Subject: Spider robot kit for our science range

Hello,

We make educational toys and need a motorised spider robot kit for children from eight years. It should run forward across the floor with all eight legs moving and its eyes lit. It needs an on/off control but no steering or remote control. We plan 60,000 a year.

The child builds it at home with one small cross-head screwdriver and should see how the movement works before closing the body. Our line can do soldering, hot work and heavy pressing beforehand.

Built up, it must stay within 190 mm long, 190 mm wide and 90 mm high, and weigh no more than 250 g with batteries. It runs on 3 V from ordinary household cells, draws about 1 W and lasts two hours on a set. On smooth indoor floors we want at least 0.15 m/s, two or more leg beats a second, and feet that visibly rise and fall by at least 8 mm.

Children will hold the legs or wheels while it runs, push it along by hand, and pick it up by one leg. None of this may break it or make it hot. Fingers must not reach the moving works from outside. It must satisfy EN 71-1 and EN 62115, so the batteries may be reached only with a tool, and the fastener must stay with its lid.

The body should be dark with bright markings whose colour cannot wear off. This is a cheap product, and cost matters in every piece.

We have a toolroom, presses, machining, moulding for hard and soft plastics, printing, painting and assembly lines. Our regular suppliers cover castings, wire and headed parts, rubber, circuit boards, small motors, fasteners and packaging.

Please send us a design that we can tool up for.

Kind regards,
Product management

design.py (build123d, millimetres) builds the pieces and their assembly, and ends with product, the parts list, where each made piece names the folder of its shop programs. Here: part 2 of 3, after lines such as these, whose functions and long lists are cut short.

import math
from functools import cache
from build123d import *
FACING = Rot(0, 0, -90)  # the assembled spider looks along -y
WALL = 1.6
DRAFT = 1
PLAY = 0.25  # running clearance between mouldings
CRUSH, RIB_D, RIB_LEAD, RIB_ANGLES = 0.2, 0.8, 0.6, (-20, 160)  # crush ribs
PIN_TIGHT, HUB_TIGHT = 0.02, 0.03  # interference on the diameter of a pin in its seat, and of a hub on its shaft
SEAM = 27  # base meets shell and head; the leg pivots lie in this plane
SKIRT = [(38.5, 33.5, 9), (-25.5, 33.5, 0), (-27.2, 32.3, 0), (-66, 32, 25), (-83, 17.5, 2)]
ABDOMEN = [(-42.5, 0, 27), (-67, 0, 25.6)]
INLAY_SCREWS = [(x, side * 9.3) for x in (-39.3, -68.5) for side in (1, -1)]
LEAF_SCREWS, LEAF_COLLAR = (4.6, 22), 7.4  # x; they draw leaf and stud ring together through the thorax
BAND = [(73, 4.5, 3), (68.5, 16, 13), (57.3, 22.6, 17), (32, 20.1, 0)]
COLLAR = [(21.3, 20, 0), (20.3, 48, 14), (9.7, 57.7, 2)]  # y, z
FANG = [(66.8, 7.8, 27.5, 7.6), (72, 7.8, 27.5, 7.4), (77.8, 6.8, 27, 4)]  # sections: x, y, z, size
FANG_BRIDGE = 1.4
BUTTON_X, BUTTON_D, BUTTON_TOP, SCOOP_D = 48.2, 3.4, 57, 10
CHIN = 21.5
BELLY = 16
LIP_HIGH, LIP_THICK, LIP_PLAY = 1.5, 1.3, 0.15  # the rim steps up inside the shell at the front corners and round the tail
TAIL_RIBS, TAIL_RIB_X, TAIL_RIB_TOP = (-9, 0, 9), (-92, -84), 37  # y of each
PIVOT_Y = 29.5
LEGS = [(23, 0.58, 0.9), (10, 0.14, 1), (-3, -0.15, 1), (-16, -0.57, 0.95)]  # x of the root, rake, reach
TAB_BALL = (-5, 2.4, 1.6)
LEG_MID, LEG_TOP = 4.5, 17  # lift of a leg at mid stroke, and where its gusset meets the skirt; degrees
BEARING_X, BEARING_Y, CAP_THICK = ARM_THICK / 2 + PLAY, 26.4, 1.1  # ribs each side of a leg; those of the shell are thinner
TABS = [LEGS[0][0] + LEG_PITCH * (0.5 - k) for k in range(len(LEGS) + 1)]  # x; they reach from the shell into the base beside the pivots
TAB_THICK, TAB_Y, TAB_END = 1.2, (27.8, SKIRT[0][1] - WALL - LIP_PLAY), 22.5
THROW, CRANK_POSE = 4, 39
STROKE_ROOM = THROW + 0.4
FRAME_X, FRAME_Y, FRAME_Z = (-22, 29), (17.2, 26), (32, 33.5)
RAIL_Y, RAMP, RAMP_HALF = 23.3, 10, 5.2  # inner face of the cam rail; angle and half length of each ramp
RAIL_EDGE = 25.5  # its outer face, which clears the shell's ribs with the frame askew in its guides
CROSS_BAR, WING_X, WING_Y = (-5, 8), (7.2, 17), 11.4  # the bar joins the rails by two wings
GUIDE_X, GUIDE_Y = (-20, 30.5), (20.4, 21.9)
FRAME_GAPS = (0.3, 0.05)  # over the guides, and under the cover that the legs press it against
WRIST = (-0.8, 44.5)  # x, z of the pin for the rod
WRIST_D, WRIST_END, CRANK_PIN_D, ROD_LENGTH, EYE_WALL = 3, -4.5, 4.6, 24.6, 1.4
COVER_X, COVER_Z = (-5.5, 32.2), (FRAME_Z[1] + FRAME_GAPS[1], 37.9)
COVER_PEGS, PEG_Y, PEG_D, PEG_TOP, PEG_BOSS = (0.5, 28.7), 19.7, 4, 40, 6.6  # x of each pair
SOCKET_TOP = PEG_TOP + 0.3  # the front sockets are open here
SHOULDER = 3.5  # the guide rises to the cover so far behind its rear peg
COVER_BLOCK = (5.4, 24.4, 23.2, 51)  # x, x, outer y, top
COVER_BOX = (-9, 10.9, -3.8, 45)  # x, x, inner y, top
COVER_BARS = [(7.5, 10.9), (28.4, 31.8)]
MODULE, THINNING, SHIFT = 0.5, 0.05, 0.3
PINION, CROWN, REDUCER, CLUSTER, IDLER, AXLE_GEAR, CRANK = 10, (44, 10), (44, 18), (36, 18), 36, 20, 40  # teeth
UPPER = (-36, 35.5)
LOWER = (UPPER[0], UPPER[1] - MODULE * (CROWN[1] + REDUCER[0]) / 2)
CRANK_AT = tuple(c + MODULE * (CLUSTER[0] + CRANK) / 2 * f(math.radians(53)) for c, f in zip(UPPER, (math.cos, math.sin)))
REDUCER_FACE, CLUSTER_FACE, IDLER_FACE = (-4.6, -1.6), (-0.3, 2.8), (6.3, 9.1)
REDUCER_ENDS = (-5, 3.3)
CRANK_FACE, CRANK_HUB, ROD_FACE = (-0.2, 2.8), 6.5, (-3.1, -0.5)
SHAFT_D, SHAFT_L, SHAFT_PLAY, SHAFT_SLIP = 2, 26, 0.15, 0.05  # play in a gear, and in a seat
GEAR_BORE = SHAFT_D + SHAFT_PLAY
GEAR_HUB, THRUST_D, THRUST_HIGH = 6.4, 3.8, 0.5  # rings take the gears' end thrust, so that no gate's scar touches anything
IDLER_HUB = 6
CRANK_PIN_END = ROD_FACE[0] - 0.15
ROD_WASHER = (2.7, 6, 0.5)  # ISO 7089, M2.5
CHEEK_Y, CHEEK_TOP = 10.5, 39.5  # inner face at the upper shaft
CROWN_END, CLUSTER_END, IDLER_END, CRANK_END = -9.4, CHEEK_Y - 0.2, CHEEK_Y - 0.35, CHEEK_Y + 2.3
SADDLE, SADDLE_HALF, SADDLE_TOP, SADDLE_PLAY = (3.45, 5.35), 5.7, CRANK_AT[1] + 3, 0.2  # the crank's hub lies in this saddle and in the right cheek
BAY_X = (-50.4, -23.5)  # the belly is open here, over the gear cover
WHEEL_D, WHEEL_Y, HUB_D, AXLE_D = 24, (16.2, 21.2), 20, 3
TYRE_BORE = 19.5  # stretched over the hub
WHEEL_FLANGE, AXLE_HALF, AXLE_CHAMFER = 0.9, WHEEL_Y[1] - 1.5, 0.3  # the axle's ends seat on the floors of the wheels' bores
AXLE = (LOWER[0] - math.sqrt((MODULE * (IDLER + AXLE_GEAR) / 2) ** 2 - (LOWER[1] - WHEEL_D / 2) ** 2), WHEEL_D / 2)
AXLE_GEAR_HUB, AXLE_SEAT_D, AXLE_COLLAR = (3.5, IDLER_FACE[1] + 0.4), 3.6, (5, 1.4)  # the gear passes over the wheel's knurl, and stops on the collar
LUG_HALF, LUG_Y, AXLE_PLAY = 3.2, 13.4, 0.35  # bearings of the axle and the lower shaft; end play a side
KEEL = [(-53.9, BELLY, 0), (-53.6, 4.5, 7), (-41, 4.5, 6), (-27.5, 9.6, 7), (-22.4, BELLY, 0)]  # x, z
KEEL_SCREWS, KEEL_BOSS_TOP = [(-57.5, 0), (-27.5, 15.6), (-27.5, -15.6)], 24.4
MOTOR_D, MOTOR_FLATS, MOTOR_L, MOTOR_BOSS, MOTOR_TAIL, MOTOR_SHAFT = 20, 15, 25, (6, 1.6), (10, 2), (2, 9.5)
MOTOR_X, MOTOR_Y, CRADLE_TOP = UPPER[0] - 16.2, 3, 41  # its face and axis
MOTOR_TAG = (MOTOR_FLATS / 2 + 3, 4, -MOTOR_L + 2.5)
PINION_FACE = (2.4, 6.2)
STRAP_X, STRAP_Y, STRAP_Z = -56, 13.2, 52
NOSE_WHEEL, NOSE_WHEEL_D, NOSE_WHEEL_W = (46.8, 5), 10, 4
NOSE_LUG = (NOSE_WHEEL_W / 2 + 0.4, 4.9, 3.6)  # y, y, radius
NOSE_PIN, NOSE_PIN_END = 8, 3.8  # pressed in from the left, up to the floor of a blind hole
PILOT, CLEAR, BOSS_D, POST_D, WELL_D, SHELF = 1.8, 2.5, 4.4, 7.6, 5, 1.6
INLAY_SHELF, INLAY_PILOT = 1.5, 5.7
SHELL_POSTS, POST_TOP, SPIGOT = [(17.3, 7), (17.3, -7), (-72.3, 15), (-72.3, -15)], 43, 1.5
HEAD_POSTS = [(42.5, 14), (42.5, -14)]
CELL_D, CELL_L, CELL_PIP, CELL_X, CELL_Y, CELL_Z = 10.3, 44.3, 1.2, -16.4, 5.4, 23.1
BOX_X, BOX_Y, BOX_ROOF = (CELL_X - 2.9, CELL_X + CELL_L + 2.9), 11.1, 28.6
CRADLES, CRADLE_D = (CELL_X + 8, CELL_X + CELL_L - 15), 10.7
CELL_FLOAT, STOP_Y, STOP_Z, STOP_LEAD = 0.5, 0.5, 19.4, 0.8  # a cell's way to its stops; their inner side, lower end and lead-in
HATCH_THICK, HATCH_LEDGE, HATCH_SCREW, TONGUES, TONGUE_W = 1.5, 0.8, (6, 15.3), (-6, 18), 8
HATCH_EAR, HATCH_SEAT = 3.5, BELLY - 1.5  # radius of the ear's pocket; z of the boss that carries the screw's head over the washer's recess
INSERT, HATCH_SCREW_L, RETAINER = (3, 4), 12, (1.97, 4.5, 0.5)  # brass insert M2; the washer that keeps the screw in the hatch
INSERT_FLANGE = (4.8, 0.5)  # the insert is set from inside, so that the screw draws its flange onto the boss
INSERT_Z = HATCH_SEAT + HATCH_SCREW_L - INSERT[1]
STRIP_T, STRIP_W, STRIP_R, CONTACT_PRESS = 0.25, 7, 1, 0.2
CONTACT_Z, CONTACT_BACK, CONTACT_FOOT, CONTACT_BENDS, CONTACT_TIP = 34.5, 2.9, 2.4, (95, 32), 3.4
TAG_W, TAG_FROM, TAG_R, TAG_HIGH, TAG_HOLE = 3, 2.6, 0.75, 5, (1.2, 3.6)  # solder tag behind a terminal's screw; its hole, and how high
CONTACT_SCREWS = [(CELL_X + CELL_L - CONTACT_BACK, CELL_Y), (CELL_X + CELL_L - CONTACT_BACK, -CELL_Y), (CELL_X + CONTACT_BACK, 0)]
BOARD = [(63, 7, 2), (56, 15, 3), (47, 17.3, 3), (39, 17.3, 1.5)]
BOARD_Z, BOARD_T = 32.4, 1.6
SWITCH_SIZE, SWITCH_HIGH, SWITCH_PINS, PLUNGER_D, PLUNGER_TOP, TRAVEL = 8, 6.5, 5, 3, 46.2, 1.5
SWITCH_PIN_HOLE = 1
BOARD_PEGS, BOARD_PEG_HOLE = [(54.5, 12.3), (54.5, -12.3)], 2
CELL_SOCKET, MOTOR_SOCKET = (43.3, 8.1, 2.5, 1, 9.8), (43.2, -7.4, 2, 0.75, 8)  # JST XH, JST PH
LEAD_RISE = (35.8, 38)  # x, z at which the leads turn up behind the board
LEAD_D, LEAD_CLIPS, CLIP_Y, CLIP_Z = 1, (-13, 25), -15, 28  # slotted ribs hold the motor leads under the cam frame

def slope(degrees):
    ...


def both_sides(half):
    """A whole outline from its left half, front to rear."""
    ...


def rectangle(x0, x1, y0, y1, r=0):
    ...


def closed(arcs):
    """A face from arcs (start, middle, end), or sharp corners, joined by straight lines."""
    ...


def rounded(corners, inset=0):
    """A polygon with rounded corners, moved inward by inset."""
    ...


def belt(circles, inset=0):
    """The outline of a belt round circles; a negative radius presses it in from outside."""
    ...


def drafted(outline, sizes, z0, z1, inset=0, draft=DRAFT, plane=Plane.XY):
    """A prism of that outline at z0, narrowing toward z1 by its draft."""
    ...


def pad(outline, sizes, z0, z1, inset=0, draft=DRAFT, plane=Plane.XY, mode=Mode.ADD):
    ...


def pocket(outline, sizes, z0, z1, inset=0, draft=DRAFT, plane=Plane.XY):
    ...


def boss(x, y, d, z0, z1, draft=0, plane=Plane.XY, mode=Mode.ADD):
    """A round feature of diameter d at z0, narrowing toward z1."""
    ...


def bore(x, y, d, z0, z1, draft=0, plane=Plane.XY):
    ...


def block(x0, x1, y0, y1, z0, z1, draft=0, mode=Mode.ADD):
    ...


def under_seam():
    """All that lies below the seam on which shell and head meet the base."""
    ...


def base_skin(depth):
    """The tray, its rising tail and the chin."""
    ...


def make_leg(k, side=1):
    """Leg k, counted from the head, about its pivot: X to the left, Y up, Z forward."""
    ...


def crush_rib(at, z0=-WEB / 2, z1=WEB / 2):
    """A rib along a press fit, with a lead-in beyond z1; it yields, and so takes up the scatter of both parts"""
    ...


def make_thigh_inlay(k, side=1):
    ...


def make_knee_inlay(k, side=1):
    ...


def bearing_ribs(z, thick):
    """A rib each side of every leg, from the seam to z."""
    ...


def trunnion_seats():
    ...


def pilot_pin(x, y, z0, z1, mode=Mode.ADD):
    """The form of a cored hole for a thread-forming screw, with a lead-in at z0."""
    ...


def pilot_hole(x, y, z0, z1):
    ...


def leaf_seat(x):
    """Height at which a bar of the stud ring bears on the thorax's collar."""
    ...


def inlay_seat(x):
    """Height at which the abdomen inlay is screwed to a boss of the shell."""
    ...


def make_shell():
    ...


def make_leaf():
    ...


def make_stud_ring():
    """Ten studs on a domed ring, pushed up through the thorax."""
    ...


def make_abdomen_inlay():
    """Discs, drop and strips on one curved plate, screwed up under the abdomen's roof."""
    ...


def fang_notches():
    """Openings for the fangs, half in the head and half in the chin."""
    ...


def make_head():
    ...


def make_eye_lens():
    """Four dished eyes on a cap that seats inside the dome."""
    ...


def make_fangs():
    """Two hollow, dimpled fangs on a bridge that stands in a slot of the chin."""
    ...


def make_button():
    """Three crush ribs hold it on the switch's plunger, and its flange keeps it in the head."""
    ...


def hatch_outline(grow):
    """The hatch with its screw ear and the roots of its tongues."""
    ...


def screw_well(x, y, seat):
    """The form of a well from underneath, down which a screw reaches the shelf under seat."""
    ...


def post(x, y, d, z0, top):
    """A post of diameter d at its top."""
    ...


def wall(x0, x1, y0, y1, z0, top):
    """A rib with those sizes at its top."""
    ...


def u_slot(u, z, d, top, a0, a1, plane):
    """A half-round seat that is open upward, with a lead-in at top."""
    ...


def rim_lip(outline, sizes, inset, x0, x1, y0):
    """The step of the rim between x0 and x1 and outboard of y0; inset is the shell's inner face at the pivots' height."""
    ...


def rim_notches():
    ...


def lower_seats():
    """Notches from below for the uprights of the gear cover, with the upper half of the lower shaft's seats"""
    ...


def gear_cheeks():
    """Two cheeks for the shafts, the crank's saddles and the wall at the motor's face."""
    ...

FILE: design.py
def cell_stops():
    """A rib each side of every contact meets the cell's rim, so that neither a drop nor a thumb crushes the spring"""
    half, end = STRIP_W / 2 + PLAY, CELL_X + CELL_L + CELL_FLOAT
    with BuildPart() as part:
        for side, x in ((1, end - CELL_PIP), (-1, end)):
            for y0, y1 in ((STOP_Y, CELL_Y - half), (CELL_Y + half, BOX_Y + 0.5)):
                with BuildPart() as rib:
                    block(x, BOX_X[1] + 0.5, side * y0, side * y1, BOX_ROOF, STOP_Z, 0.5)
                    chamfer(rib.faces().sort_by(Axis.Z)[0].edges().sort_by(Axis.X)[0], STOP_LEAD)
        add(part.part.rotate(Axis((sum(BOX_X) / 2, 0, 0), (0, 0, 1)), 180))
    return part.part


def battery_box():
    """The box with the posts on its roof and the boss for the hatch's screw, and the room to be cut out of it"""
    floor, roof, outline = BELLY + WALL, BOX_ROOF + WALL, rectangle(*BOX_X, -BOX_Y, BOX_Y, 0.6)
    with BuildPart() as box:
        pad(rounded, outline, floor - 0.5, roof, -WALL)
        pad(rounded, outline, floor - 0.5, floor + 1.4, -WALL - HATCH_LEDGE)
        boss(*HATCH_SCREW, 9, floor - 0.5, floor + 1.4, DRAFT)
        post(*HATCH_SCREW, RETAINER[1] + 3.4, floor, INSERT_Z + 1.4)
        post(*HATCH_SCREW, 2 * INSERT[0], INSERT_Z, INSERT_Z + INSERT[1])
        for x, y in CONTACT_SCREWS:
            post(x, y, BOSS_D, roof - 0.5, CONTACT_Z)
            pilot_hole(x, y, CONTACT_Z, BOX_ROOF - 0.5)
        for x, y in SHELL_POSTS[:2]:
            post(x, y, POST_D, roof - 0.5, POST_TOP)
        for x in LEAD_CLIPS:
            with BuildPart():
                wall(x - 0.7, x + 0.7, -BOX_Y - 0.8, -GUIDE_Y[0] - 0.5, floor - 0.5, CLIP_Z + 3.2)
                u_slot(CLIP_Y, CLIP_Z + LEAD_D / 2, LEAD_D, CLIP_Z + 3.2, x - 1, x + 1, Plane.YZ)
    with BuildPart() as room:
        pad(rounded, outline, BELLY - 1, BOX_ROOF)
        with BuildPart(mode=Mode.SUBTRACT):
            for x in CRADLES:
                wall(x - 0.6, x + 0.6, -BOX_Y - 1, BOX_Y + 1, BOX_ROOF + 0.5, CELL_Z + 1)
            for y in (CELL_Y, -CELL_Y):
                bore(y, CELL_Z, CRADLE_D, *BOX_X, plane=Plane.YZ)
        add(cell_stops(), mode=Mode.SUBTRACT)
        extrude(Pos(0, 0, BELLY - 1) * hatch_outline(0), 1 + HATCH_THICK)
        boss(*HATCH_SCREW, RETAINER[1] + 0.6, BELLY + HATCH_THICK, INSERT_Z, DRAFT)  # the screw and its washer draw back in here
        boss(*HATCH_SCREW, INSERT[0], INSERT_Z + INSERT[1], INSERT_Z, 0.5)
        for x in TONGUES:
            block(x - TONGUE_W / 2, x + TONGUE_W / 2, -BOX_Y + 1, -BOX_Y - WALL - 0.1, BELLY, floor + 2)
            block(x - TONGUE_W / 2, x + TONGUE_W / 2, -BOX_Y, -BOX_Y - 4.5, floor, floor + 2)
        for x0, x1 in ((CELL_X + 0.3, BOX_X[0] + 0.9), (CELL_X + CELL_L - 0.3, BOX_X[1] - 0.25)):
            for y in (CELL_Y, -CELL_Y):
                block(x0, x1, y - STRIP_W / 2 - PLAY, y + STRIP_W / 2 + PLAY, BOX_ROOF - 0.5, roof + 0.1)
    return box.part, room.part


def base_posts():
    """Posts, pegs and lugs on and under the floor, and the holes to be cut in them."""
    with BuildPart() as posts:
        # the slot for the fangs' bridge, and the posts and pegs that locate the board
        for x in (FANG[0][0] - FANG_BRIDGE - 1.6, FANG[0][0] + 0.2):
            wall(x, x + 1.4, -2.5, 2.5, CHIN + 1, SEAM - 0.5)
        for x, y in HEAD_POSTS:
            post(x, y, POST_D, CHIN + 1, BOARD_Z)
        post(BUTTON_X + 7, 0, 3, CHIN + 1, BOARD_Z)
        for x, y in BOARD_PEGS:
            post(x, y, 3.4, CHIN + 1, BOARD_Z)
            boss(x, y, BOARD_PEG_HOLE - 0.1, BOARD_Z, BOARD_Z + BOARD_T + 0.4)
            boss(x, y, BOARD_PEG_HOLE - 0.1, BOARD_Z + BOARD_T + 0.4, BOARD_Z + BOARD_T + 1.4, 25)
        # bosses for the gear cover, and the upper halves of the axle's bearings
        for x, y in KEEL_SCREWS:
            post(x, y, BOSS_D, BELLY, KEEL_BOSS_TOP)
        for side in (1, -1):
            block(AXLE[0] - LUG_HALF, AXLE[0] + LUG_HALF, side * CHEEK_Y, side * LUG_Y, BELLY, AXLE[1] + 0.05, 0.5)
        bore(*AXLE, AXLE_D + SHAFT_PLAY, -WHEEL_Y[0], WHEEL_Y[0], plane=Plane.XZ)
        # the slim posts of the tail, and the lugs of the nose wheel
        x, z = NOSE_WHEEL
        for side in (1, -1):
            post(STRAP_X, side * STRAP_Y, BOSS_D, BELLY + WALL - 0.4, STRAP_Z)
            with BuildPart():
                pad(belt, [(x, z, NOSE_LUG[2]), (x, CHIN + 4, NOSE_LUG[2] + 0.5)], -8, 8, draft=0, plane=Plane.XZ)
                block(x - 8, x + 8, side * (NOSE_LUG[0] - 0.15), side * (NOSE_LUG[1] + 0.15), CHIN + 0.5, 0, 0.5, Mode.INTERSECT)
        bore(x, z, SHAFT_D - PIN_TIGHT, -6, NOSE_PIN_END, plane=Plane.XZ)
    with BuildPart() as holes:
        for x, y in SHELL_POSTS:
            screw_well(x, y, POST_TOP - SPIGOT)
            boss(x, y, BOSS_D + PLAY, POST_TOP, POST_TOP - SPIGOT, DRAFT)
            boss(x, y, BOSS_D + PLAY + 1, POST_TOP, POST_TOP - 0.55, 45)
        for x, y in HEAD_POSTS:
            screw_well(x, y, BOARD_Z)
        for x, y in KEEL_SCREWS:
            pilot_pin(x, y, BELLY, KEEL_BOSS_TOP - 1.2)
        for side in (1, -1):
            pilot_pin(STRAP_X, side * STRAP_Y, STRAP_Z, STRAP_Z - 12)
            boss(STRAP_X, side * STRAP_Y, 2.6, BELLY, STRAP_Z - 13.5, 0.5)
    return posts.part, holes.part


@cache
def make_base():
    floor, (box, room), (posts, holes) = BELLY + WALL, battery_box(), base_posts()
    with BuildPart() as cradle:  # of the motor: a wall behind it, and a fork on its flats
        back, middle = MOTOR_X - MOTOR_L, MOTOR_X - MOTOR_L / 2
        wall(back - 1.6, back - 0.2, MOTOR_Y - 8.5, MOTOR_Y + 8.5, BELLY, CRADLE_TOP)
        u_slot(MOTOR_Y, UPPER[1], MOTOR_TAIL[0] + 0.1, CRADLE_TOP, back - 3, back + 1, Plane.YZ)
        wall(middle - 0.7, middle + 0.7, MOTOR_Y - 10.3, MOTOR_Y + 10.3, BELLY, CRADLE_TOP)
        u_slot(MOTOR_Y, UPPER[1] - 3, MOTOR_FLATS + 0.1, CRADLE_TOP, middle - 2, middle + 2, Plane.YZ)
        block(middle - 2, middle + 2, MOTOR_Y - MOTOR_FLATS / 2 - 0.15, MOTOR_Y + MOTOR_FLATS / 2 + 0.15, UPPER[1], UPPER[1] - MOTOR_D / 2 - 0.8, 0.5, Mode.SUBTRACT)
    with BuildPart() as fitted:  # what stands on the curved floor
        add(bearing_ribs(BELLY, WALL))
        for x in TABS[1:-1]:  # close the sockets for the shell's tabs
            for side in (1, -1):
                wall(x - 2, x + 2, side * (BEARING_Y + 0.1), side * (TAB_Y[0] - LIP_PLAY), BELLY, SEAM - 0.5)
        for x, y in SHELL_POSTS[2:]:
            post(x, y, POST_D, BELLY, POST_TOP)
        for y in TAIL_RIBS:
            wall(*TAIL_RIB_X, y - 0.55, y + 0.55, BELLY, TAIL_RIB_TOP)
        add([cradle.part, rim_lip(rounded, both_sides(SKIRT), WALL, TABS[0] + 1.9, 45, COLLAR[0][0] + 1), rim_lip(belt, ABDOMEN, WALL + 0.15, -100, -76, 0)])
        add(base_skin(WALL / 2), mode=Mode.INTERSECT)
    with BuildPart() as lip:  # locates the head
        pad(rounded, both_sides(BAND), CHIN + 1, SEAM - 0.3, 1.2, 0.5)
        pad(rounded, both_sides(BAND), CHIN + 1, SEAM + 1.5, WALL + 0.15)
        pocket(rounded, both_sides(BAND), SEAM + 2, CHIN, WALL + 1.4)
        block(48, 62, -30, 30, CHIN, 32, DRAFT, Mode.INTERSECT)
    with BuildPart() as guides:  # the cam frame lies on them; their shoulders guide it sideways and carry its cover
        wall(*GUIDE_X, *GUIDE_Y, floor - 0.5, COVER_Z[0])
        for x0, x1 in ((GUIDE_X[0] - 1, COVER_PEGS[0] - SHOULDER), (WING_X[0] - STROKE_ROOM, WING_X[1] + STROKE_ROOM)):
            block(x0, x1, GUIDE_Y[0] - 1, GUIDE_Y[1] + 1, FRAME_Z[0] - FRAME_GAPS[0], COVER_Z[0] + 1, mode=Mode.SUBTRACT)
        for x in COVER_PEGS:
            post(x, PEG_Y, PEG_D, floor - 0.5, COVER_Z[1])
            boss(x, PEG_Y, PEG_D, COVER_Z[1], PEG_TOP - 0.4)
            boss(x, PEG_Y, PEG_D, PEG_TOP - 0.4, PEG_TOP, 30)
            bore(x, PEG_Y, 2.2, PEG_TOP, floor + 1, 0.5)
        mirror(about=Plane.XZ)
    with BuildPart() as part:
        add(base_skin(0))
        add(base_skin(WALL), mode=Mode.SUBTRACT)
        add(under_seam(), mode=Mode.INTERSECT)
        with BuildPart(mode=Mode.SUBTRACT):
            add(rim_notches())
            block(*BAY_X, -CHEEK_Y - 0.5, CHEEK_Y + 0.5, 10, 22)
            for side in (1, -1):
                block(AXLE[0] - WHEEL_D / 2 - 0.8, AXLE[0] + WHEEL_D / 2 + 0.8, side * (WHEEL_Y[0] - 0.45), side * (WHEEL_Y[1] + 0.8), 10, 22)
        add([fitted.part, lip.part, guides.part, gear_cheeks(), box, posts])
        add([room, holes, lower_seats(), *trunnion_seats(), *fang_notches()], mode=Mode.SUBTRACT)
    return part.part


@cache
def make_hatch():
    """Battery hatch: two tongues on one side, a captive screw on the other"""
    floor = BELLY + WALL
    with BuildPart() as part:
        extrude(Pos(0, 0, BELLY) * hatch_outline(-PLAY), HATCH_THICK)
        for x in TONGUES:
            tongue = [(-BOX_Y - 3.3, floor + 0.1, 0.4), (-BOX_Y - WALL + PLAY - 0.1, floor + 0.1, 0), (-BOX_Y - WALL + PLAY - 0.1, BELLY + 1, 0),
                      (-BOX_Y + 0.2, BELLY + 1, 0), (-BOX_Y + 0.1, floor + 1.4, 0.6), (-BOX_Y - 3.3, floor + 1.4, 0.4)]
            pad(rounded, tongue, x - TONGUE_W / 2 + PLAY, x + TONGUE_W / 2 - PLAY, draft=0, plane=Plane.YZ)
        for x in CRADLES:
            block(x - 0.6, x + 0.6, 2 - BOX_Y, BOX_Y - 2, BELLY + HATCH_THICK, CELL_Z - CRADLE_D / 2)
        boss(*HATCH_SCREW, 2 * (HATCH_EAR - PLAY), BELLY, HATCH_SEAT, DRAFT)
        bore(*HATCH_SCREW, CLEAR, HATCH_SEAT, floor)
    return part.part


def contact_path():
    """Lengths of the contact's foot and leg between bends, such that its knee presses on the cell's centre."""
    down, out = (math.radians(a) for a in CONTACT_BENDS)
    r, lean = STRIP_R + STRIP_T / 2, down - math.pi / 2
    leg = (CONTACT_Z + STRIP_T / 2 - CELL_Z - r * (1 - math.cos(down)) - r * math.sin(lean)) / math.cos(lean)
    foot = CONTACT_BACK - CONTACT_PRESS + STRIP_T / 2 + leg * math.sin(lean) + 2 * r * (1 - math.cos(lean)) - r
    return foot, leg


def contact(legs):
    """A spring contact about its screw: a foot, and a leg down to the cell at each y"""
    foot, leg = contact_path()
    r, half = STRIP_R + STRIP_T / 2, max(legs) + STRIP_W / 2
    with BuildPart() as part:
        with BuildSketch(Plane.XZ):
            with BuildLine():
                flat = Line((-CONTACT_FOOT, STRIP_T / 2), (foot, STRIP_T / 2))
                down = JernArc(flat @ 1, flat % 1, r, -CONTACT_BENDS[0])
                straight = Line(down @ 1, down @ 1 + down % 1 * leg)
                knee = JernArc(straight @ 1, straight % 1, r, CONTACT_BENDS[1])
                Line(knee @ 1, knee @ 1 + knee % 1 * CONTACT_TIP)
            trace(line_width=STRIP_T)
        extrude(amount=half, both=True)
        for a, b in zip(legs, legs[1:]):
            block(CONTACT_FOOT, 10, a + STRIP_W / 2, b - STRIP_W / 2, -20, 1, mode=Mode.SUBTRACT)
        bore(0, 0, CLEAR, -1, 1)
    return part.part


@cache
def make_terminal():
    """Its lead is threaded through an upright tag behind the screw and soldered there, away from the spring"""
    with BuildPart() as part:
        add(contact([0]))
        with BuildSketch(Plane.XZ):
            with BuildLine():
                flat = Line((-CONTACT_FOOT, STRIP_T / 2), (-TAG_FROM, STRIP_T / 2))
                up = JernArc(flat @ 1, flat % 1, TAG_R + STRIP_T / 2, -90)
                Line(up @ 1, ((up @ 1).X, TAG_HIGH))
            trace(line_width=STRIP_T)
        extrude(amount=TAG_W / 2, both=True)
        bore(0, TAG_HOLE[1], TAG_HOLE[0], -TAG_FROM, -TAG_FROM - 2, plane=Plane.YZ)
    return part.part


@cache
def make_bridge_contact():
    return contact([-CELL_Y, CELL_Y])


# Leg drive

def rail_height():
    """Underside of the cam rail over a leg at mid stroke."""
    u, w, r = TAB_BALL
    return SEAM + u * math.sin(math.radians(LEG_MID)) + w * math.cos(math.radians(LEG_MID)) + r / math.cos(math.radians(RAMP))


def leg_lift(k, stroke):
    """Degrees by which leg k is lifted with the cam frame so far forward of mid stroke."""
    u, w, r = TAB_BALL
    nose = rail_height() - (-1) ** k * stroke * slope(RAMP) - r / math.cos(math.radians(RAMP)) - SEAM
    return math.degrees(math.atan2(w, -u) - math.asin(nose / math.hypot(u, w)))


def wrist_window():
    """Room for the steel that rises through the cam frame to form the underside of the wrist pin"""
    return drafted(rounded, rectangle(WRIST[0] - 1.8, WRIST[0] + 1.8, -ROD_FACE[1] - PLAY - 0.3, 0.5 - WRIST_END), FRAME_Z[0], WRIST[1], draft=0.5)


@cache
def make_cam_frame():
    """Two rails that slide between the base's guides and the frame cover; the ramps under them work the legs in turn."""
    (x0, x1), (y0, y1), (z0, z1), (a, b) = FRAME_X, (FRAME_Y[0], RAIL_EDGE), FRAME_Z, CROSS_BAR
    ramps = [(x + end * RAMP_HALF, rail_height() + (-1) ** k * end * RAMP_HALF * slope(RAMP), 0) for k, (x, _, _) in reversed(list(enumerate(LEGS))) for end in (-1, 1)]
    edge, heel, face = GUIDE_Y[1] + PLAY, COVER_PEGS[0] - SHOULDER - STROKE_ROOM, ROD_FACE[1] + PLAY
    plate = [(b, WING_Y, 1), (WING_X[1], WING_Y, 1), (WING_X[1], edge, 0.3), (x1, edge, 0), (x1, y1, 0), (x0, y1, 0), (x0, GUIDE_Y[0], 0.5),
             (heel, GUIDE_Y[0], 0.5), (heel, edge, 0.3), (WING_X[0], edge, 0.3), (WING_X[0], y0, 0.5), (a, y0, 1)]
    with BuildPart() as part:
        block(x0, x1, RAIL_Y, y1, z0, SEAM, DRAFT)
        pad(rounded, [(x0 - 1, ramps[0][1], 0), *ramps, (x1 + 1, ramps[-1][1], 0), (x1 + 1, z1, 0), (x0 - 1, z1, 0)], -30, 0, draft=0, plane=Plane.XZ, mode=Mode.INTERSECT)
        mirror(about=Plane.XZ)
        pad(rounded, both_sides(plate), z0, z1, draft=0)
        block(a + 0.3, b - 0.3, 1.4 - y0, y0 - 1.4, z1, z1 + 1, 30)
        pad(rounded, rectangle(WRIST[0] - 3.5, WRIST[0] + 3.5, -face - 2.6, -face + 0.1, 0.5), z1, WRIST[1] + 3.2, draft=0.6)
        add(wrist_window(), mode=Mode.SUBTRACT)
        boss(*WRIST, WRIST_D, face + 1, WRIST_END + 0.3, plane=Plane.XZ)
        boss(*WRIST, WRIST_D, WRIST_END + 0.3, WRIST_END, 45, Plane.XZ)
    return part.part


@cache
def make_frame_cover():
    """Two upper rails with their blocks and bosses, joined by two bars; it keeps the cam frame down, and so the legs in their seats."""
    (x0, x1), (y0, y1), (z0, z1), (a, b, outer, top) = COVER_X, FRAME_Y, COVER_Z, COVER_BLOCK
    under = z1 - WALL
    with BuildPart() as part:
        pad(rounded, rectangle(x0, x1, y0, y1, 0.8), under, z1, draft=0)
        chamfer(part.faces().sort_by(Axis.Z)[-1].edges(), 0.4)
        pad(rounded, rectangle(x0, x1, y0, y1, 0.8), under, z0)
        pocket(rounded, rectangle(x0, x1, y0, y1, 2), z0, under, WALL)
        pad(rounded, [(a, y0 + 0.4, 0), (b, y0 + 0.4, 0), (b, outer - 1.2, 0), (b - 1.2, outer, 0), (a + 1.2, outer, 0), (a, outer - 1.2, 0)], z1, top)
        pocket(rounded, rectangle(a + 1.6, b - 1.6, y0 + 1.8, outer - 1.4, 0.5), under, top - 1.5)
        for x, high in zip(COVER_PEGS, (PEG_TOP + 3, SOCKET_TOP)):
            boss(x, PEG_Y, PEG_BOSS, under, high, DRAFT)
            boss(x, PEG_Y, PEG_BOSS, under, z0, DRAFT)
            bore(x, PEG_Y, PEG_D + 0.3, z0, z1 - 0.3, DRAFT)
            bore(x, PEG_Y, PEG_D - HUB_TIGHT, z1 - 0.3, SOCKET_TOP)
            bore(x, PEG_Y, PEG_D - 0.8, SOCKET_TOP, PEG_TOP + 1.5, DRAFT)
            bore(x, PEG_Y, PEG_D + 0.8, z0, z0 + 0.35, 45)
            for angle in RIB_ANGLES:
                crush_rib(Vector(x, PEG_Y) + polar((PEG_D + RIB_D) / 2 - CRUSH, angle), SOCKET_TOP, z1 + 0.4)
        mirror(about=Plane.XZ)
        for bar in COVER_BARS:
            block(*bar, -y0 - 0.4, y0 + 0.4, under, z1)
        a, b, inner, top = COVER_BOX
        block(a, b, 1.4 - y0, inner, under, top, DRAFT)
        block(x0 + 1, b, -y0 - 0.4, 2 - y0, under, z1)
        block(a + 1.5, b - 1.5, 2.9 - y0, inner - 1.5, under, top - 1.5, DRAFT, Mode.SUBTRACT)
    return part.part

@cache
def make_rod():
    """A washer holds the large eye flat on the crank, which keeps the small one on the wrist pin."""
    z0, z1 = ROD_FACE
    eyes = [(0, CRANK_PIN_D + 0.2), (ROD_LENGTH, WRIST_D + 0.2)]
    with BuildPart() as part:
        with BuildSketch(Plane.XY.offset(z0)):
            add(belt([(x, 0, d / 2 + EYE_WALL) for x, d in eyes]))
            for x, d in eyes:
                with Locations((x, 0)):
                    Circle(d / 2, mode=Mode.SUBTRACT)
        extrude(amount=z1 - z0)
        for face, way in ((z0, 1), (z1, -1)):
            pocket(rounded, rectangle(4.2, ROD_LENGTH - 3.4, -1.7, 1.7, 0.6), face, face + way * 0.7)
            for x, d in eyes:
                bore(x, 0, d + 0.4, face, face + way * 0.2, 45)
    return part.part


# Gear train

def polar(r, degrees):
    return Vector(r * math.cos(math.radians(degrees)), r * math.sin(math.radians(degrees)))


def half_tooth(count, shift, r):
    """Half the angle, in degrees, that an involute tooth fills at radius r."""
    pitch, involute = MODULE * count / 2, lambda a: math.tan(a) - a
    thick = MODULE * (math.pi / 2 + 2 * shift * slope(20)) - THINNING
    return math.degrees(thick / 2 / pitch + involute(math.radians(20)) - involute(math.acos(min(pitch * math.cos(math.radians(20)) / r, 1))))


def spur(count, z0, z1, shift=0):
    """Adds spur teeth between two faces; a tooth points along +X."""
    pitch = MODULE * count / 2
    root, tip = pitch + MODULE * (shift - 1.25), pitch + MODULE * (shift + 1)
    start, arcs = max(root, pitch * math.cos(math.radians(20))), []
    for k in range(count):
        rising, falling = ([polar(r, 360 * k / count + hand * half_tooth(count, shift, r)) for r in (start, (start + tip) / 2, tip)] for hand in (-1, 1))
        feet = [[polar(root, 360 * k / count + hand * half_tooth(count, shift, start))] for hand in (-1, 1)] if start > root + 0.05 else []
        arcs += feet[:1] + [rising, falling[::-1]] + feet[1:]
    extrude(Pos(0, 0, z0) * closed(arcs), z1 - z0, dir=(0, 0, 1))


def dish(count, hub_r, z0, z1):
    """Thins a gear's web from both faces, between hub and rim."""
    for face, way in ((z0, 1), (z1, -1)):
        extrude(Pos(0, 0, face) * (belt([(0, 0, MODULE * count / 2 - 2.2)]) - belt([(0, 0, hub_r)])), 0.7, dir=(0, 0, way), mode=Mode.SUBTRACT)


def through(d, z0, z1):
    """A bore on the axis with a lead-in at each end."""
    bore(0, 0, d, z0, z1)
    bore(0, 0, d + 0.5, z0, z0 + 0.25, 45)
    bore(0, 0, d + 0.5, z1, z1 - 0.25, 45)


def blind(d, z0, z1):
    """A bore on the axis with a lead-in at z0."""
    bore(0, 0, d, z0, z1)
    bore(0, 0, d + 0.5, z0, z0 + 0.25, 45)


@cache
def make_motor_pinion():
    """Pressed on until the shaft's end meets the floor of its closed nose"""
    with BuildPart() as part:
        spur(PINION, *PINION_FACE, SHIFT)
        boss(0, 0, 3.9, PINION_FACE[1], MOTOR_SHAFT[1] + 1.2, 0.5)
        blind(MOTOR_SHAFT[0] - HUB_TIGHT, PINION_FACE[0], MOTOR_SHAFT[1])
    return part.part


@cache
def make_crown_gear():
    """Face teeth for the motor pinion on a rim, and the pinion of the second stage."""
    count, inner, outer, rim = CROWN[0], 10.7, 12.2, -MOTOR_Y - 3.3
    sections = []
    for r in (inner, outer):
        rolling = r * PINION / count
        flank = math.tan(math.acos(MODULE * PINION / 2 * math.cos(math.radians(20)) / rolling))
        half = math.radians(180 / PINION - half_tooth(PINION, SHIFT, rolling)) * rolling - THINNING
        corners = [(hand * (half - (MOTOR_Y + rolling + z) * flank), z, 0) for hand, z in ((-1, rim - 0.1), (1, rim - 0.1), (1, rim + 1), (-1, rim + 1))]
        sections.append(Plane.YZ.offset(r) * rounded([(math.copysign(min(max(abs(y), 0.1), 0.66), hand), z, 0) for (y, z, _), hand in zip(corners, (-1, 1, 1, -1))]).outer_wire())
    with BuildPart() as part:
        boss(0, 0, 2 * outer + 0.1, rim, CROWN_END)
        bore(0, 0, 2 * inner - 0.2, rim, -8)
        with PolarLocations(0, count):
            add(Solid.make_loft(sections, ruled=True))
        spur(CROWN[1], -8, -0.6, SHIFT)
        through(GEAR_BORE, CROWN_END, -0.6)
    return part.part


@cache
def make_reduction_gear():
    with BuildPart() as part:
        spur(REDUCER[0], *REDUCER_FACE, -SHIFT)
        dish(REDUCER[0], 5.3, *REDUCER_FACE)
        spur(REDUCER[1], REDUCER_FACE[1], REDUCER_ENDS[1])
        boss(0, 0, GEAR_HUB, REDUCER_FACE[0], REDUCER_ENDS[0])
        bore(0, 0, IDLER_HUB + 0.2, REDUCER_ENDS[1], REDUCER_ENDS[1] - THRUST_HIGH)  # the scar of the idler's gate runs in here
        boss(0, 0, THRUST_D, REDUCER_ENDS[1] - THRUST_HIGH, REDUCER_ENDS[1])
        through(GEAR_BORE, *REDUCER_ENDS)
    return part.part


@cache
def make_cluster_gear():
    """Its wheel drives the crank gear, its pinion the idler toward the road wheels."""
    with BuildPart() as part:
        spur(CLUSTER[0], *CLUSTER_FACE)
        dish(CLUSTER[0], 5.2, *CLUSTER_FACE)
        spur(CLUSTER[1], CLUSTER_FACE[1], CLUSTER_END - THRUST_HIGH)
        boss(0, 0, THRUST_D, CLUSTER_END - THRUST_HIGH, CLUSTER_END)
        through(GEAR_BORE, CLUSTER_FACE[0], CLUSTER_END)
    return part.part


@cache
def make_idler_gear():
    with BuildPart() as part:
        spur(IDLER, *IDLER_FACE)
        dish(IDLER, GEAR_HUB / 2, *IDLER_FACE)
        boss(0, 0, IDLER_HUB, IDLER_FACE[0], REDUCER_ENDS[1] + PLAY)
        boss(0, 0, THRUST_D, IDLER_FACE[1], IDLER_END)
        through(GEAR_BORE, REDUCER_ENDS[1] + PLAY, IDLER_END)
    return part.part


@cache
def make_axle_gear():
    with BuildPart() as part:
        spur(AXLE_GEAR, IDLER_FACE[0] - 0.4, AXLE_GEAR_HUB[1])
        boss(0, 0, AXLE_SEAT_D + 3.2, *AXLE_GEAR_HUB)
        through(AXLE_SEAT_D - HUB_TIGHT, *AXLE_GEAR_HUB)
    return part.part


@cache
def make_crank_gear():
    """A long hollow hub that runs in two saddles of the base, and the crank pin on the other face."""
    z0, z1 = CRANK_FACE
    with BuildPart() as part:
        spur(CRANK, z0, z1)
        dish(CRANK, THROW + CRANK_PIN_D / 2 + 0.2, z0, z1)
        boss(0, 0, CRANK_HUB, z1, CRANK_END, 0.5)
        chamfer(part.faces().sort_by(Axis.Z)[-1].edges(), 0.3)
        boss(0, 0, CRANK_HUB + 2.4, z1, SADDLE[0] - 0.2)
        boss(THROW, 0, CRANK_PIN_D, z0, CRANK_PIN_END + 0.2)
        boss(THROW, 0, CRANK_PIN_D, CRANK_PIN_END + 0.2, CRANK_PIN_END, 45)
        pilot_hole(THROW, 0, CRANK_PIN_END, z1 - 0.95)
        bore(0, 0, 3.2, CRANK_END, z0 + 1.6, 0.5)
    return part.part


def keel(depth):
    """The gear cover's pan, at that depth under its outside."""
    sides = drafted(rounded, rectangle(-70, 0, depth - CHEEK_Y - WALL, CHEEK_Y + WALL - depth), BELLY, 0)
    outline = [(KEEL[0][0], BELLY + 5, 0), *KEEL[1:-1], (KEEL[-1][0] + 4, BELLY + 5, 0)]
    return drafted(rounded, outline, -20, 20, depth, 0, Plane.XZ) & sides


def axle_notches():
    """Room in the gear cover for the base's lugs, and the lower halves of the axle's bearings."""
    with BuildPart() as part:
        block(AXLE[0] - LUG_HALF - 0.2, AXLE[0] + LUG_HALF + 0.2, -WHEEL_Y[0], WHEEL_Y[0], BELLY + 1, AXLE[1], 0.5)
        boss(*AXLE, AXLE_D + SHAFT_PLAY, -LUG_Y - 0.5, LUG_Y + 0.5, plane=Plane.XZ)
    return part.part


@cache
def make_gear_cover():
    """A pan that keeps fingers from the lower gears, and carries their shaft and the axle up into the base"""
    x, z = LOWER
    v = (SHAFT_D + SHAFT_SLIP) / math.sqrt(2)
    with BuildPart() as part:
        add(keel(0))
        for ear_x, ear_y in KEEL_SCREWS:
            root = (ear_x, math.copysign(CHEEK_Y + 1, ear_y), 3.2) if ear_y else (KEEL[0][0], 0, 3.2)
            pad(belt, [(ear_x, ear_y, 3), root], BELLY, BELLY - SHELF, draft=0)
            bore(ear_x, ear_y, CLEAR, BELLY, BELLY - SHELF)
        boss(*AXLE, 2 * LUG_HALF, -LUG_Y, LUG_Y, plane=Plane.XZ)
        add([keel(WALL), axle_notches()], mode=Mode.SUBTRACT)
        for side in (1, -1):
            with BuildPart():  # an upright with a V for the shaft, and a rib across the shaft's end
                block(x - LUG_HALF, x + LUG_HALF, side * CHEEK_Y, side * LUG_Y, BELLY, z - 0.05, 0.5)
                pocket(rounded, [(x, z - v, 0.5), (x + v, z, 0), (x - v, z, 0)], -20, 20, draft=0, plane=Plane.XZ)
                block(x - 0.9, x + 0.9, side * (SHAFT_L / 2 + 0.25), side * (SHAFT_L / 2 + 1.6), BELLY, z + 1.5, 0.5)
        with BuildPart():  # takes the reduction gear's end thrust
            wall(x - 0.7, x + 0.7, 0.2 - REDUCER_ENDS[0], CHEEK_Y + 0.6, 4, z - SHAFT_D / 2 - 0.3)
            add(keel(WALL / 2).fuse(drafted(rounded, rectangle(x - 5, x + 5, 0, CHEEK_Y + 1), BELLY - 1, z, draft=0)), mode=Mode.INTERSECT)
    return part.part


@cache
def make_motor_strap():
    """Screwed to the two slim posts of the tail; its ribs keep the motor in its cradle"""
    with BuildPart() as part:
        pad(belt, [(STRAP_X, side * STRAP_Y, 3) for side in (1, -1)], STRAP_Z, STRAP_Z + SHELF, draft=0)
        block(STRAP_X - 0.7, STRAP_X + 0.7, MOTOR_Y - 6.5, MOTOR_Y + 6.5, STRAP_Z, UPPER[1], 0.5)
        block(STRAP_X - 2.8, STRAP_X + 2.8, MOTOR_Y - 0.7, MOTOR_Y + 0.7, STRAP_Z, UPPER[1], 0.5)
        bore(MOTOR_Y, UPPER[1], MOTOR_D + 0.1, STRAP_X - 4, STRAP_X + 4, plane=Plane.YZ)
        for side in (1, -1):
            bore(STRAP_X, side * STRAP_Y, CLEAR, STRAP_Z, STRAP_Z + SHELF)
    return part.part


def axle_profile():
    """(r, z) from end to end: two journals, and the gear's seat with its collar."""
    r, seat, collar, c, (z0, z1) = AXLE_D / 2, AXLE_SEAT_D / 2, AXLE_COLLAR[0] / 2, AXLE_CHAMFER, AXLE_GEAR_HUB
    return [(0, -AXLE_HALF), (r - c, -AXLE_HALF), (r, c - AXLE_HALF), (r, z0 - AXLE_COLLAR[1] - 0.5), (collar, z0 - AXLE_COLLAR[1]), (collar, z0),
            (seat, z0), (seat, z1 - 0.5), (r, z1 + 0.1), (r, AXLE_HALF - c), (r - c, AXLE_HALF), (0, AXLE_HALF)]


@cache
def make_axle():
    """Knurled under both wheels and the gear"""
    with BuildPart() as part:
        with BuildSketch(Plane.XZ):
            Polygon(*axle_profile(), align=None)
        revolve(axis=Axis.Z)
    return part.part


@cache
def make_wheel():
    """A dished hub with a flange behind the tyre; the floor of its bore sets the axle's end play"""
    z0, z1 = WHEEL_Y
    with BuildPart() as part:
        boss(0, 0, HUB_D, z0, z1 - 1.3)
        boss(0, 0, HUB_D, z1 - 1.3, z1, 12)
        boss(0, 0, HUB_D + 1.8, z0, z0 + WHEEL_FLANGE)
        bore(0, 0, HUB_D - 3, z1, z0 + 1.5, DRAFT)
        boss(0, 0, GEAR_HUB, z0 + 1.5, z1, DRAFT)
        boss(0, 0, GEAR_HUB, z0, LUG_Y + AXLE_PLAY, DRAFT)
        blind(AXLE_D - HUB_TIGHT, LUG_Y + AXLE_PLAY, AXLE_HALF)
    return part.part


@cache
def make_tyre():
    """A soft ring that grips the floor"""
    with BuildPart() as part:
        boss(0, 0, WHEEL_D, WHEEL_Y[0] + WHEEL_FLANGE, WHEEL_Y[1])
        fillet(part.edges().filter_by(GeomType.CIRCLE), 0.7)
        bore(0, 0, TYRE_BORE, *WHEEL_Y)
    return part.part


@cache
def make_nose_wheel():
    half = NOSE_WHEEL_W / 2
    with BuildPart() as part:
        Cylinder(NOSE_WHEEL_D / 2, NOSE_WHEEL_W)
        fillet(part.edges().filter_by(GeomType.CIRCLE), 1)
        for way in (1, -1):
            extrude(Pos(0, 0, way * half) * (belt([(0, 0, NOSE_WHEEL_D / 2 - 1.5)]) - belt([(0, 0, 2.3)])), 1.2, dir=(0, 0, -way), mode=Mode.SUBTRACT)
        through(GEAR_BORE, -half, half)
    return part.part


@cache
def make_board():
    with BuildPart() as part:
        with BuildSketch():
            add(rounded(both_sides(BOARD)))
            with Locations(*HEAD_POSTS):
                Circle(CLEAR / 2, mode=Mode.SUBTRACT)
            with Locations(*[(BUTTON_X + end * SWITCH_PINS / 2, 0) for end in (1, -1)]):
                Circle(SWITCH_PIN_HOLE / 2, mode=Mode.SUBTRACT)
            with Locations(*BOARD_PEGS):
                Circle(BOARD_PEG_HOLE / 2, mode=Mode.SUBTRACT)
            for x, y, pitch, hole, _ in (CELL_SOCKET, MOTOR_SOCKET):
                with Locations((x - pitch / 2, y), (x + pitch / 2, y)):
                    Circle(hole / 2, mode=Mode.SUBTRACT)
        extrude(amount=BOARD_T)
    return part.part


# Bought parts

def make_motor():
    with BuildPart() as part:
        boss(0, 0, MOTOR_D, 0, -MOTOR_L)
        block(-MOTOR_FLATS / 2, MOTOR_FLATS / 2, -MOTOR_D, MOTOR_D, 0, -MOTOR_L, mode=Mode.INTERSECT)
        boss(0, 0, MOTOR_BOSS[0], 0, MOTOR_BOSS[1])
        boss(0, 0, MOTOR_TAIL[0], -MOTOR_L, -MOTOR_L - MOTOR_TAIL[1])
        x, y, z = MOTOR_TAG
        for side in (1, -1):
            block(0, x, side * y - 0.9, side * y + 0.9, z - 0.15, z + 0.15)
        bore(0, 0, MOTOR_SHAFT[0] + 0.05, MOTOR_BOSS[1], -MOTOR_L)
    return part.part


def make_motor_rotor():
    with BuildPart() as part:
        boss(0, 0, MOTOR_SHAFT[0], -MOTOR_L + 0.1, MOTOR_SHAFT[1])
    return part.part


def make_cell():
    with BuildPart() as part:
        boss(0, 0, CELL_D, 0, CELL_L - CELL_PIP)
        chamfer(part.edges().filter_by(GeomType.CIRCLE), 0.4)
        boss(0, 0, 3.7, CELL_L - CELL_PIP, CELL_L)
    return part.part


def make_screw(length):
    with BuildPart() as part:
        boss(0, 0, 4.2, 0, 1.8)
        fillet(part.edges().filter_by(GeomType.CIRCLE).sort_by(Axis.Z)[-1], 0.75)
        block(-1.1, 1.1, -0.25, 0.25, 1.8, 0.9, mode=Mode.SUBTRACT)
        block(-0.25, 0.25, -1.1, 1.1, 1.8, 0.9, mode=Mode.SUBTRACT)
        boss(0, 0, 2.2, 0, 1.76 - length)
        boss(0, 0, 2.2, 1.76 - length, -length, 27)
    return part.part


def make_dowel(length):
    with BuildPart() as part:
        boss(0, 0, SHAFT_D, 0, length)
        chamfer(part.edges().filter_by(GeomType.CIRCLE), 0.2)
    return part.part


def make_washer(hole, outside, thick):
    with BuildPart() as part:
        boss(0, 0, outside, 0, thick)
        bore(0, 0, hole, 0, thick)
    return part.part


def make_switch():
    with BuildPart() as part:
        pad(rounded, rectangle(-SWITCH_SIZE / 2, SWITCH_SIZE / 2, -SWITCH_SIZE / 2, SWITCH_SIZE / 2, 0.5), 0, SWITCH_HIGH, draft=0)
        bore(0, 0, PLUNGER_D + 0.1, SWITCH_HIGH, 1.5)
        for end in (1, -1):
            boss(end * SWITCH_PINS / 2, 0, 0.8, 0, -3)
    return part.part


def make_switch_plunger():
    with BuildPart() as part:
        boss(0, 0, PLUNGER_D, 1.5 + TRAVEL, PLUNGER_TOP - BOARD_Z - BOARD_T)
    return part.part


def make_socket():
    """JST B2B-PH-K, with its keyway."""
    with BuildPart() as part:
        block(-2.95, 2.95, -2.25, 2.25, 0, 6)
        block(-2.45, 2.45, -1.75, 1.75, 6, 1.5, mode=Mode.SUBTRACT)
        block(-0.6, 0.6, 0, 2.25, 6, 2.5, mode=Mode.SUBTRACT)
        for end in (1, -1):
            boss(end * MOTOR_SOCKET[2] / 2, 0, 0.6, 0, -3.4)
    return part.part


def make_plug():
    """JST PHR-2, with its key."""
    with BuildPart() as part:
        block(-2.46, 2.46, -1.76, 1.76, 1.5, 6.2)
        block(-0.5, 0.5, 0, 2.2, 2.7, 6.2)
        block(-2.9, 2.9, -2.2, 2.2, 6.2, MOTOR_SOCKET[4])
    return part.part


def make_cell_socket():
    """JST B2B-XH-A, with its keyways."""
    with BuildPart() as part:
        block(-3.7, 3.7, -3.4, 2.35, 0, 7)
        block(-2.9, 2.9, -2.6, 1.55, 7, 2.1, mode=Mode.SUBTRACT)
        for end in (1, -1):
            block(end * 0.8, end * 2.2, 0, 2.35, 7, 3, mode=Mode.SUBTRACT)
            boss(end * CELL_SOCKET[2] / 2, 0, 0.8, 0, -3.4)
    return part.part


def make_cell_plug():
    """JST XHP-2, with its keys."""
    with BuildPart() as part:
        block(-2.91, 2.91, -2.61, 1.56, 2.1, 8.8)
        block(-3.65, 3.65, -3.2, 1.56, 8.8, CELL_SOCKET[4])
        for end in (1, -1):
            block(end * 1, end * 2, 0, 2.2, 3.2, 8.8)
    return part.part


def make_hatch_screw():
    with BuildPart() as part:
        boss(0, 0, 4, 0, 1.6)
        fillet(part.edges().filter_by(GeomType.CIRCLE).sort_by(Axis.Z)[-1], 0.8)
        block(-1, 1, -0.25, 0.25, 1.6, 0.7, mode=Mode.SUBTRACT)
        block(-0.25, 0.25, -1, 1, 1.6, 0.7, mode=Mode.SUBTRACT)
        boss(0, 0, 2, 0, 0.24 - HATCH_SCREW_L)
        boss(0, 0, 2, 0.24 - HATCH_SCREW_L, -HATCH_SCREW_L, 45)
    return part.part


def make_insert():
    with BuildPart() as part:
        boss(0, 0, INSERT[0], 0, -INSERT[1])
        boss(0, 0, INSERT_FLANGE[0], 0, INSERT_FLANGE[1])
        bore(0, 0, 2, INSERT_FLANGE[1], -INSERT[1])
    return part.part


# Places

def meshed(at, count, mate_at, mate_count, mate_turn):
    """The turn at which a gear's teeth lie in its mate's gaps."""
    line = math.degrees(math.atan2(at[1] - mate_at[1], at[0] - mate_at[0]))
    return line + 180 + 180 / count - (mate_turn - line) * mate_count / count


def in_train(at, turn=0, side=0):
    """A place in the gear train, whose Z points to the right side."""
    return FACING * Plane.XZ.location * Pos(*at, side) * Rot(0, 0, turn)


def leg_place(k, side, stroke):
    return FACING * Plane((LEGS[k][0], side * PIVOT_Y, SEAM), (0, 1, 0), (1, 0, 0)).location * Rot(0, 0, side * leg_lift(k, stroke))


def faced(point):
    """A point or direction of the spider's frame, in the assembly's."""
    return [round(v, 5) for v in (FACING * Pos(*point)).position]


def on_y(at, y=0):
    return [at[0], y, at[1]]


if __name__ == "__main__":
    crank_pin = Vector(CRANK_AT) + polar(THROW, CRANK_POSE)
    rod_slope = math.degrees(math.asin((WRIST[1] - crank_pin.Y) / ROD_LENGTH))
    stroke = crank_pin.X + polar(ROD_LENGTH, rod_slope).X - WRIST[0]
    cluster_turn = meshed(UPPER, CLUSTER[0], CRANK_AT, CRANK, CRANK_POSE)
    idler_turn = meshed(LOWER, IDLER, UPPER, CLUSTER[1], cluster_turn)
    axle_turn = meshed(AXLE, AXLE_GEAR, LOWER, IDLER, idler_turn)
    reducer_turn = meshed(LOWER, REDUCER[1], UPPER, CLUSTER[0], cluster_turn)
    crown_turn = meshed(UPPER, CROWN[1], LOWER, REDUCER[0], reducer_turn)
    pinion_turn = 180 / PINION - (crown_turn - 180) * CROWN[0] / PINION
    motor_place = Plane((MOTOR_X, MOTOR_Y, UPPER[1]), (0, -1, 0), (1, 0, 0)).location
    wheel_places = [in_train(AXLE), in_train(AXLE) * Rot(180, 0, 0)]
    upward, board_top = Rot(180, 0, 0), BOARD_Z + BOARD_T
    short_screw, inlay_screw, screw, long_screw = (make_screw(length) for length in (5, 6.5, 8, 9.5))
    cell, shaft = make_cell(), make_dowel(SHAFT_L)

    assembly = Compound(children=[
        FACING * make_base(),  # Base-1
        FACING * make_shell(),  # Shell-1
        FACING * make_leaf(),  # Leaf-1
        FACING * make_stud_ring(),  # Stud ring-1
        FACING * make_abdomen_inlay(),  # Abdomen inlay-1
        FACING * make_head(),  # Head-1
        FACING * make_eye_lens(),  # Eye lens-1
        FACING * make_fangs(),  # Fangs-1
        FACING * Pos(BUTTON_X, 0) * make_button(),  # Button-1
        leg_place(0, 1, stroke) * make_leg(0, 1),  # Left leg 1-1
        leg_place(0, 1, stroke) * make_thigh_inlay(0, 1),  # Left thigh inlay 1-1
        leg_place(0, 1, stroke) * make_knee_inlay(0, 1),  # Left knee inlay 1-1
        leg_place(1, 1, stroke) * make_leg(1, 1),  # Left leg 2-1
        leg_place(1, 1, stroke) * make_thigh_inlay(1, 1),  # Left thigh inlay 2-1
        leg_place(1, 1, stroke) * make_knee_inlay(1, 1),  # Left knee inlay 2-1
        leg_place(2, 1, stroke) * make_leg(2, 1),  # Left leg 3-1
        leg_place(2, 1, stroke) * make_thigh_inlay(2, 1),  # Left thigh inlay 3-1
        leg_place(2, 1, stroke) * make_knee_inlay(2, 1),  # Left knee inlay 3-1
        leg_place(3, 1, stroke) * make_leg(3, 1),  # Left leg 4-1
        leg_place(3, 1, stroke) * make_thigh_inlay(3, 1),  # Left thigh inlay 4-1
        leg_place(3, 1, stroke) * make_knee_inlay(3, 1),  # Left knee inlay 4-1
        leg_place(0, -1, stroke) * make_leg(0, -1),  # Right leg 1-1
        leg_place(0, -1, stroke) * make_thigh_inlay(0, -1),  # Right thigh inlay 1-1
        leg_place(0, -1, stroke) * make_knee_inlay(0, -1),  # Right knee inlay 1-1
        leg_place(1, -1, stroke) * make_leg(1, -1),  # Right leg 2-1
        leg_place(1, -1, stroke) * make_thigh_inlay(1, -1),  # Right thigh inlay 2-1
        leg_place(1, -1, stroke) * make_knee_inlay(1, -1),  # Right knee inlay 2-1
        leg_place(2, -1, stroke) * make_leg(2, -1),  # Right leg 3-1
        leg_place(2, -1, stroke) * make_thigh_inlay(2, -1),  # Right thigh inlay 3-1
        leg_place(2, -1, stroke) * make_knee_inlay(2, -1),  # Right knee inlay 3-1
        leg_place(3, -1, stroke) * make_leg(3, -1),  # Right leg 4-1
        leg_place(3, -1, stroke) * make_thigh_inlay(3, -1),  # Right thigh inlay 4-1
        leg_place(3, -1, stroke) * make_knee_inlay(3, -1),  # Right knee inlay 4-1
        FACING * Pos(stroke, 0) * make_cam_frame(),  # Cam frame-1
        FACING * make_frame_cover(),  # Frame cover-1
        in_train((crank_pin.X, crank_pin.Y), rod_slope) * make_rod(),  # Connecting rod-1
        FACING * make_gear_cover(),  # Gear cover-1
        FACING * make_motor_strap(),  # Motor strap-1
        FACING * motor_place * make_motor(),  # Motor-1
        FACING * motor_place * make_motor_rotor(),  # Motor rotor-1
        FACING * motor_place * Rot(0, 0, pinion_turn) * make_motor_pinion(),  # Motor pinion-1
        in_train(UPPER, 0, -SHAFT_L / 2) * shaft,  # Knurled shaft-1
        in_train(LOWER, 0, -SHAFT_L / 2) * shaft,  # Gear shaft-1
        in_train(UPPER, crown_turn) * make_crown_gear(),  # Crown gear-1
        in_train(LOWER, reducer_turn) * make_reduction_gear(),  # Reduction gear-1
        in_train(UPPER, cluster_turn) * make_cluster_gear(),  # Cluster gear-1
        in_train(LOWER, idler_turn) * make_idler_gear(),  # Idler gear-1
        in_train(CRANK_AT, CRANK_POSE) * make_crank_gear(),  # Crank gear-1
        in_train((crank_pin.X, crank_pin.Y), 0, CRANK_PIN_END) * upward * make_washer(*ROD_WASHER),  # Rod washer-1
        in_train(AXLE) * make_axle(),  # Axle-1
        in_train(AXLE, axle_turn) * make_axle_gear(),  # Axle gear-1
        *[place * make_wheel() for place in wheel_places],  # Wheel
        *[place * make_tyre() for place in wheel_places],  # Tyre
        in_train(NOSE_WHEEL) * make_nose_wheel(),  # Nose wheel-1
        in_train(NOSE_WHEEL, 0, NOSE_PIN_END - NOSE_PIN) * make_dowel(NOSE_PIN),  # Nose pin-1
        FACING * make_hatch(),  # Battery hatch-1
        FACING * Pos(CELL_X, CELL_Y, CELL_Z) * Rot(0, 90, 0) * cell,  # Cell-1
        FACING * Pos(CELL_X + CELL_L, -CELL_Y, CELL_Z) * Rot(0, -90, 0) * cell,  # Cell-2
        *[FACING * Pos(x, y, CONTACT_Z) * make_terminal() for x, y in CONTACT_SCREWS[:2]],  # Battery terminal
        FACING * Pos(*CONTACT_SCREWS[2], CONTACT_Z) * Rot(0, 0, 180) * make_bridge_contact(),  # Bridge contact-1
        FACING * Pos(0, 0, BOARD_Z) * make_board(),  # Board-1
        FACING * Pos(BUTTON_X, 0, board_top) * make_switch(),  # Switch-1
        FACING * Pos(BUTTON_X, 0, board_top) * make_switch_plunger(),  # Switch plunger-1
        FACING * Pos(*MOTOR_SOCKET[:2], board_top) * make_socket(),  # Socket-1
        FACING * Pos(*MOTOR_SOCKET[:2], board_top) * make_plug(),  # Plug-1
        FACING * Pos(*CELL_SOCKET[:2], board_top) * make_cell_socket(),  # Cell socket-1
        FACING * Pos(*CELL_SOCKET[:2], board_top) * make_cell_plug(),  # Cell plug-1
        *[FACING * Pos(x, y, CONTACT_Z + STRIP_T) * short_screw for x, y in CONTACT_SCREWS],  # Short screw
        in_train((crank_pin.X, crank_pin.Y), 0, CRANK_PIN_END - ROD_WASHER[2]) * upward * short_screw,  # Short screw-4
        *[FACING * Pos(x, 0, leaf_seat(x) - INLAY_SHELF) * upward * inlay_screw for x in LEAF_SCREWS],  # Inlay screw
        *[FACING * Pos(x, y, inlay_seat(x) - INLAY_SHELF) * upward * inlay_screw for x, y in INLAY_SCREWS],  # Inlay screw
        *[FACING * Pos(x, y, BOARD_Z - SHELF) * upward * long_screw for x, y in HEAD_POSTS],  # Head screw
        *[FACING * Pos(x, y, POST_TOP - SPIGOT - SHELF) * upward * screw for x, y in SHELL_POSTS],  # Screw
        *[FACING * Pos(x, y, BELLY - SHELF) * upward * screw for x, y in KEEL_SCREWS],  # Screw
        *[FACING * Pos(STRAP_X, side * STRAP_Y, STRAP_Z + SHELF) * screw for side in (1, -1)],  # Screw
        FACING * Pos(*HATCH_SCREW, INSERT_Z + INSERT[1]) * make_insert(),  # Insert-1
        FACING * Pos(*HATCH_SCREW, INSERT_Z) * upward * make_washer(*RETAINER),  # Retaining washer-1
        FACING * Pos(*HATCH_SCREW, HATCH_SEAT) * upward * make_hatch_screw(),  # Hatch screw-1
    ])

    GREY, ORANGE, BLACK, YELLOW = "#343e47 plastic", "#f2a046 plastic", "#222224 plastic", "translucent #d8cf2a plastic"
    MOTOR = "DC motor size 130 with knurled shaft, 3 V 0.3 A, 7000 rpm at 0.55 mN m, stalled 2.4 mN m 1.1 A"
    SWITCH = "latching push switch 8 x 8 mm, 30 V 1.5 A"
    RATIO = CROWN[0] / PINION * REDUCER[0] / CROWN[1] * CLUSTER[0] / REDUCER[1] * CRANK / CLUSTER[0]  # 43 motor turns to one of crank and wheels
    STALL = 3 / (3 / 1.1 + 0.3 + 0.3 + 0.1)  # amperes through motor, fresh cells, fuse and leads
    legs = [(f"{hand} leg {k + 1}", f"{hand} thigh inlay {k + 1}", f"{hand} knee inlay {k + 1}", k, side) for hand, side in (("Left", 1), ("Right", -1)) for k in range(4)]
    UP, DOWN, LEFT, RIGHT, FORE, AFT = [0, 0, 1], [0, 0, -1], [0, 1, 0], [0, -1, 0], [1, 0, 0], [-1, 0, 0]

    def made(name, material, finish):
        return {name: {"folder": name.lower().replace(" ", "_"), "material": material, "finish": finish}}

    def hinge(name, at, axis, on="body", **more):
        return {"name": name, "type": "hinge", "on": on, "moves": name, "at": faced(at), "axis": faced(axis), **more}

    def slide(name, at, axis, **more):
        return {**hinge(name, at, axis, **more), "type": "slide"}

    def put(copies, way, travel):
        return {"put": copies.split(", "), "from": faced(way), "travel": travel}

    def moved(copy, *moves):
        return {"put": [copy], "path": [faced(move) for move in moves]}

    def hooked(group, k, side):
        """A leg goes in raised, nose first under the cam rail, and is let down into its seats, where its weight keeps it."""
        under_rail = [LEGS[k][0], side * (FRAME_Y[1] + 0.3), SEAM + 1]
        return {**moved(f"@{group}", [0, side * 4, 1.2], [0, side * 5, 45]), "turn": {"at": faced(under_rail), "axis": faced([side, 0, 0]), "angle": 32}}

    def wire(colour, *points):
        """A 26 AWG lead through points, each with its heading."""
        return {"d": LEAD_D, "finish": f"{colour} plastic", "through": [["body", faced(at), faced(way)] for at, way in points]}

    def to_plug(socket, end, y):
        """The last stretch of a lead: up inside the head's collar, and down into its plug."""
        plug = Vector(socket[0] + end * socket[2] / 2, socket[1], board_top + socket[4])
        rise = Vector(LEAD_RISE[0], y, plug.Z)
        over = (rise + plug) / 2 + Vector(0, 0, (plug - rise).length / 2)
        return [((rise.X, y, LEAD_RISE[1]), UP), (tuple(rise), UP), (tuple(over), tuple((plug - rise).normalized())), (tuple(plug), DOWN)]

    def motor_lead(colour, end):
        tag = (motor_place * Pos(MOTOR_TAG[0], -end * MOTOR_TAG[1], MOTOR_TAG[2])).position
        clips = [((x + along, CLIP_Y, CLIP_Z + 1.1 + 0.55 * end), FORE) for x in LEAD_CLIPS for along in (-2, 2)]
        return wire(colour, (tuple(tag), (1, -0.6, 0)), ((-66, -10.5, 35 + 3 * end), (1, -0.5, 0)), ((-55, -17.5, 34 + 1.5 * end), FORE), ((-34, -16.5, 31 + end), (1, 0, -0.1)),
                    *clips, *to_plug(MOTOR_SOCKET, end, -9.4 - 0.8 * end))
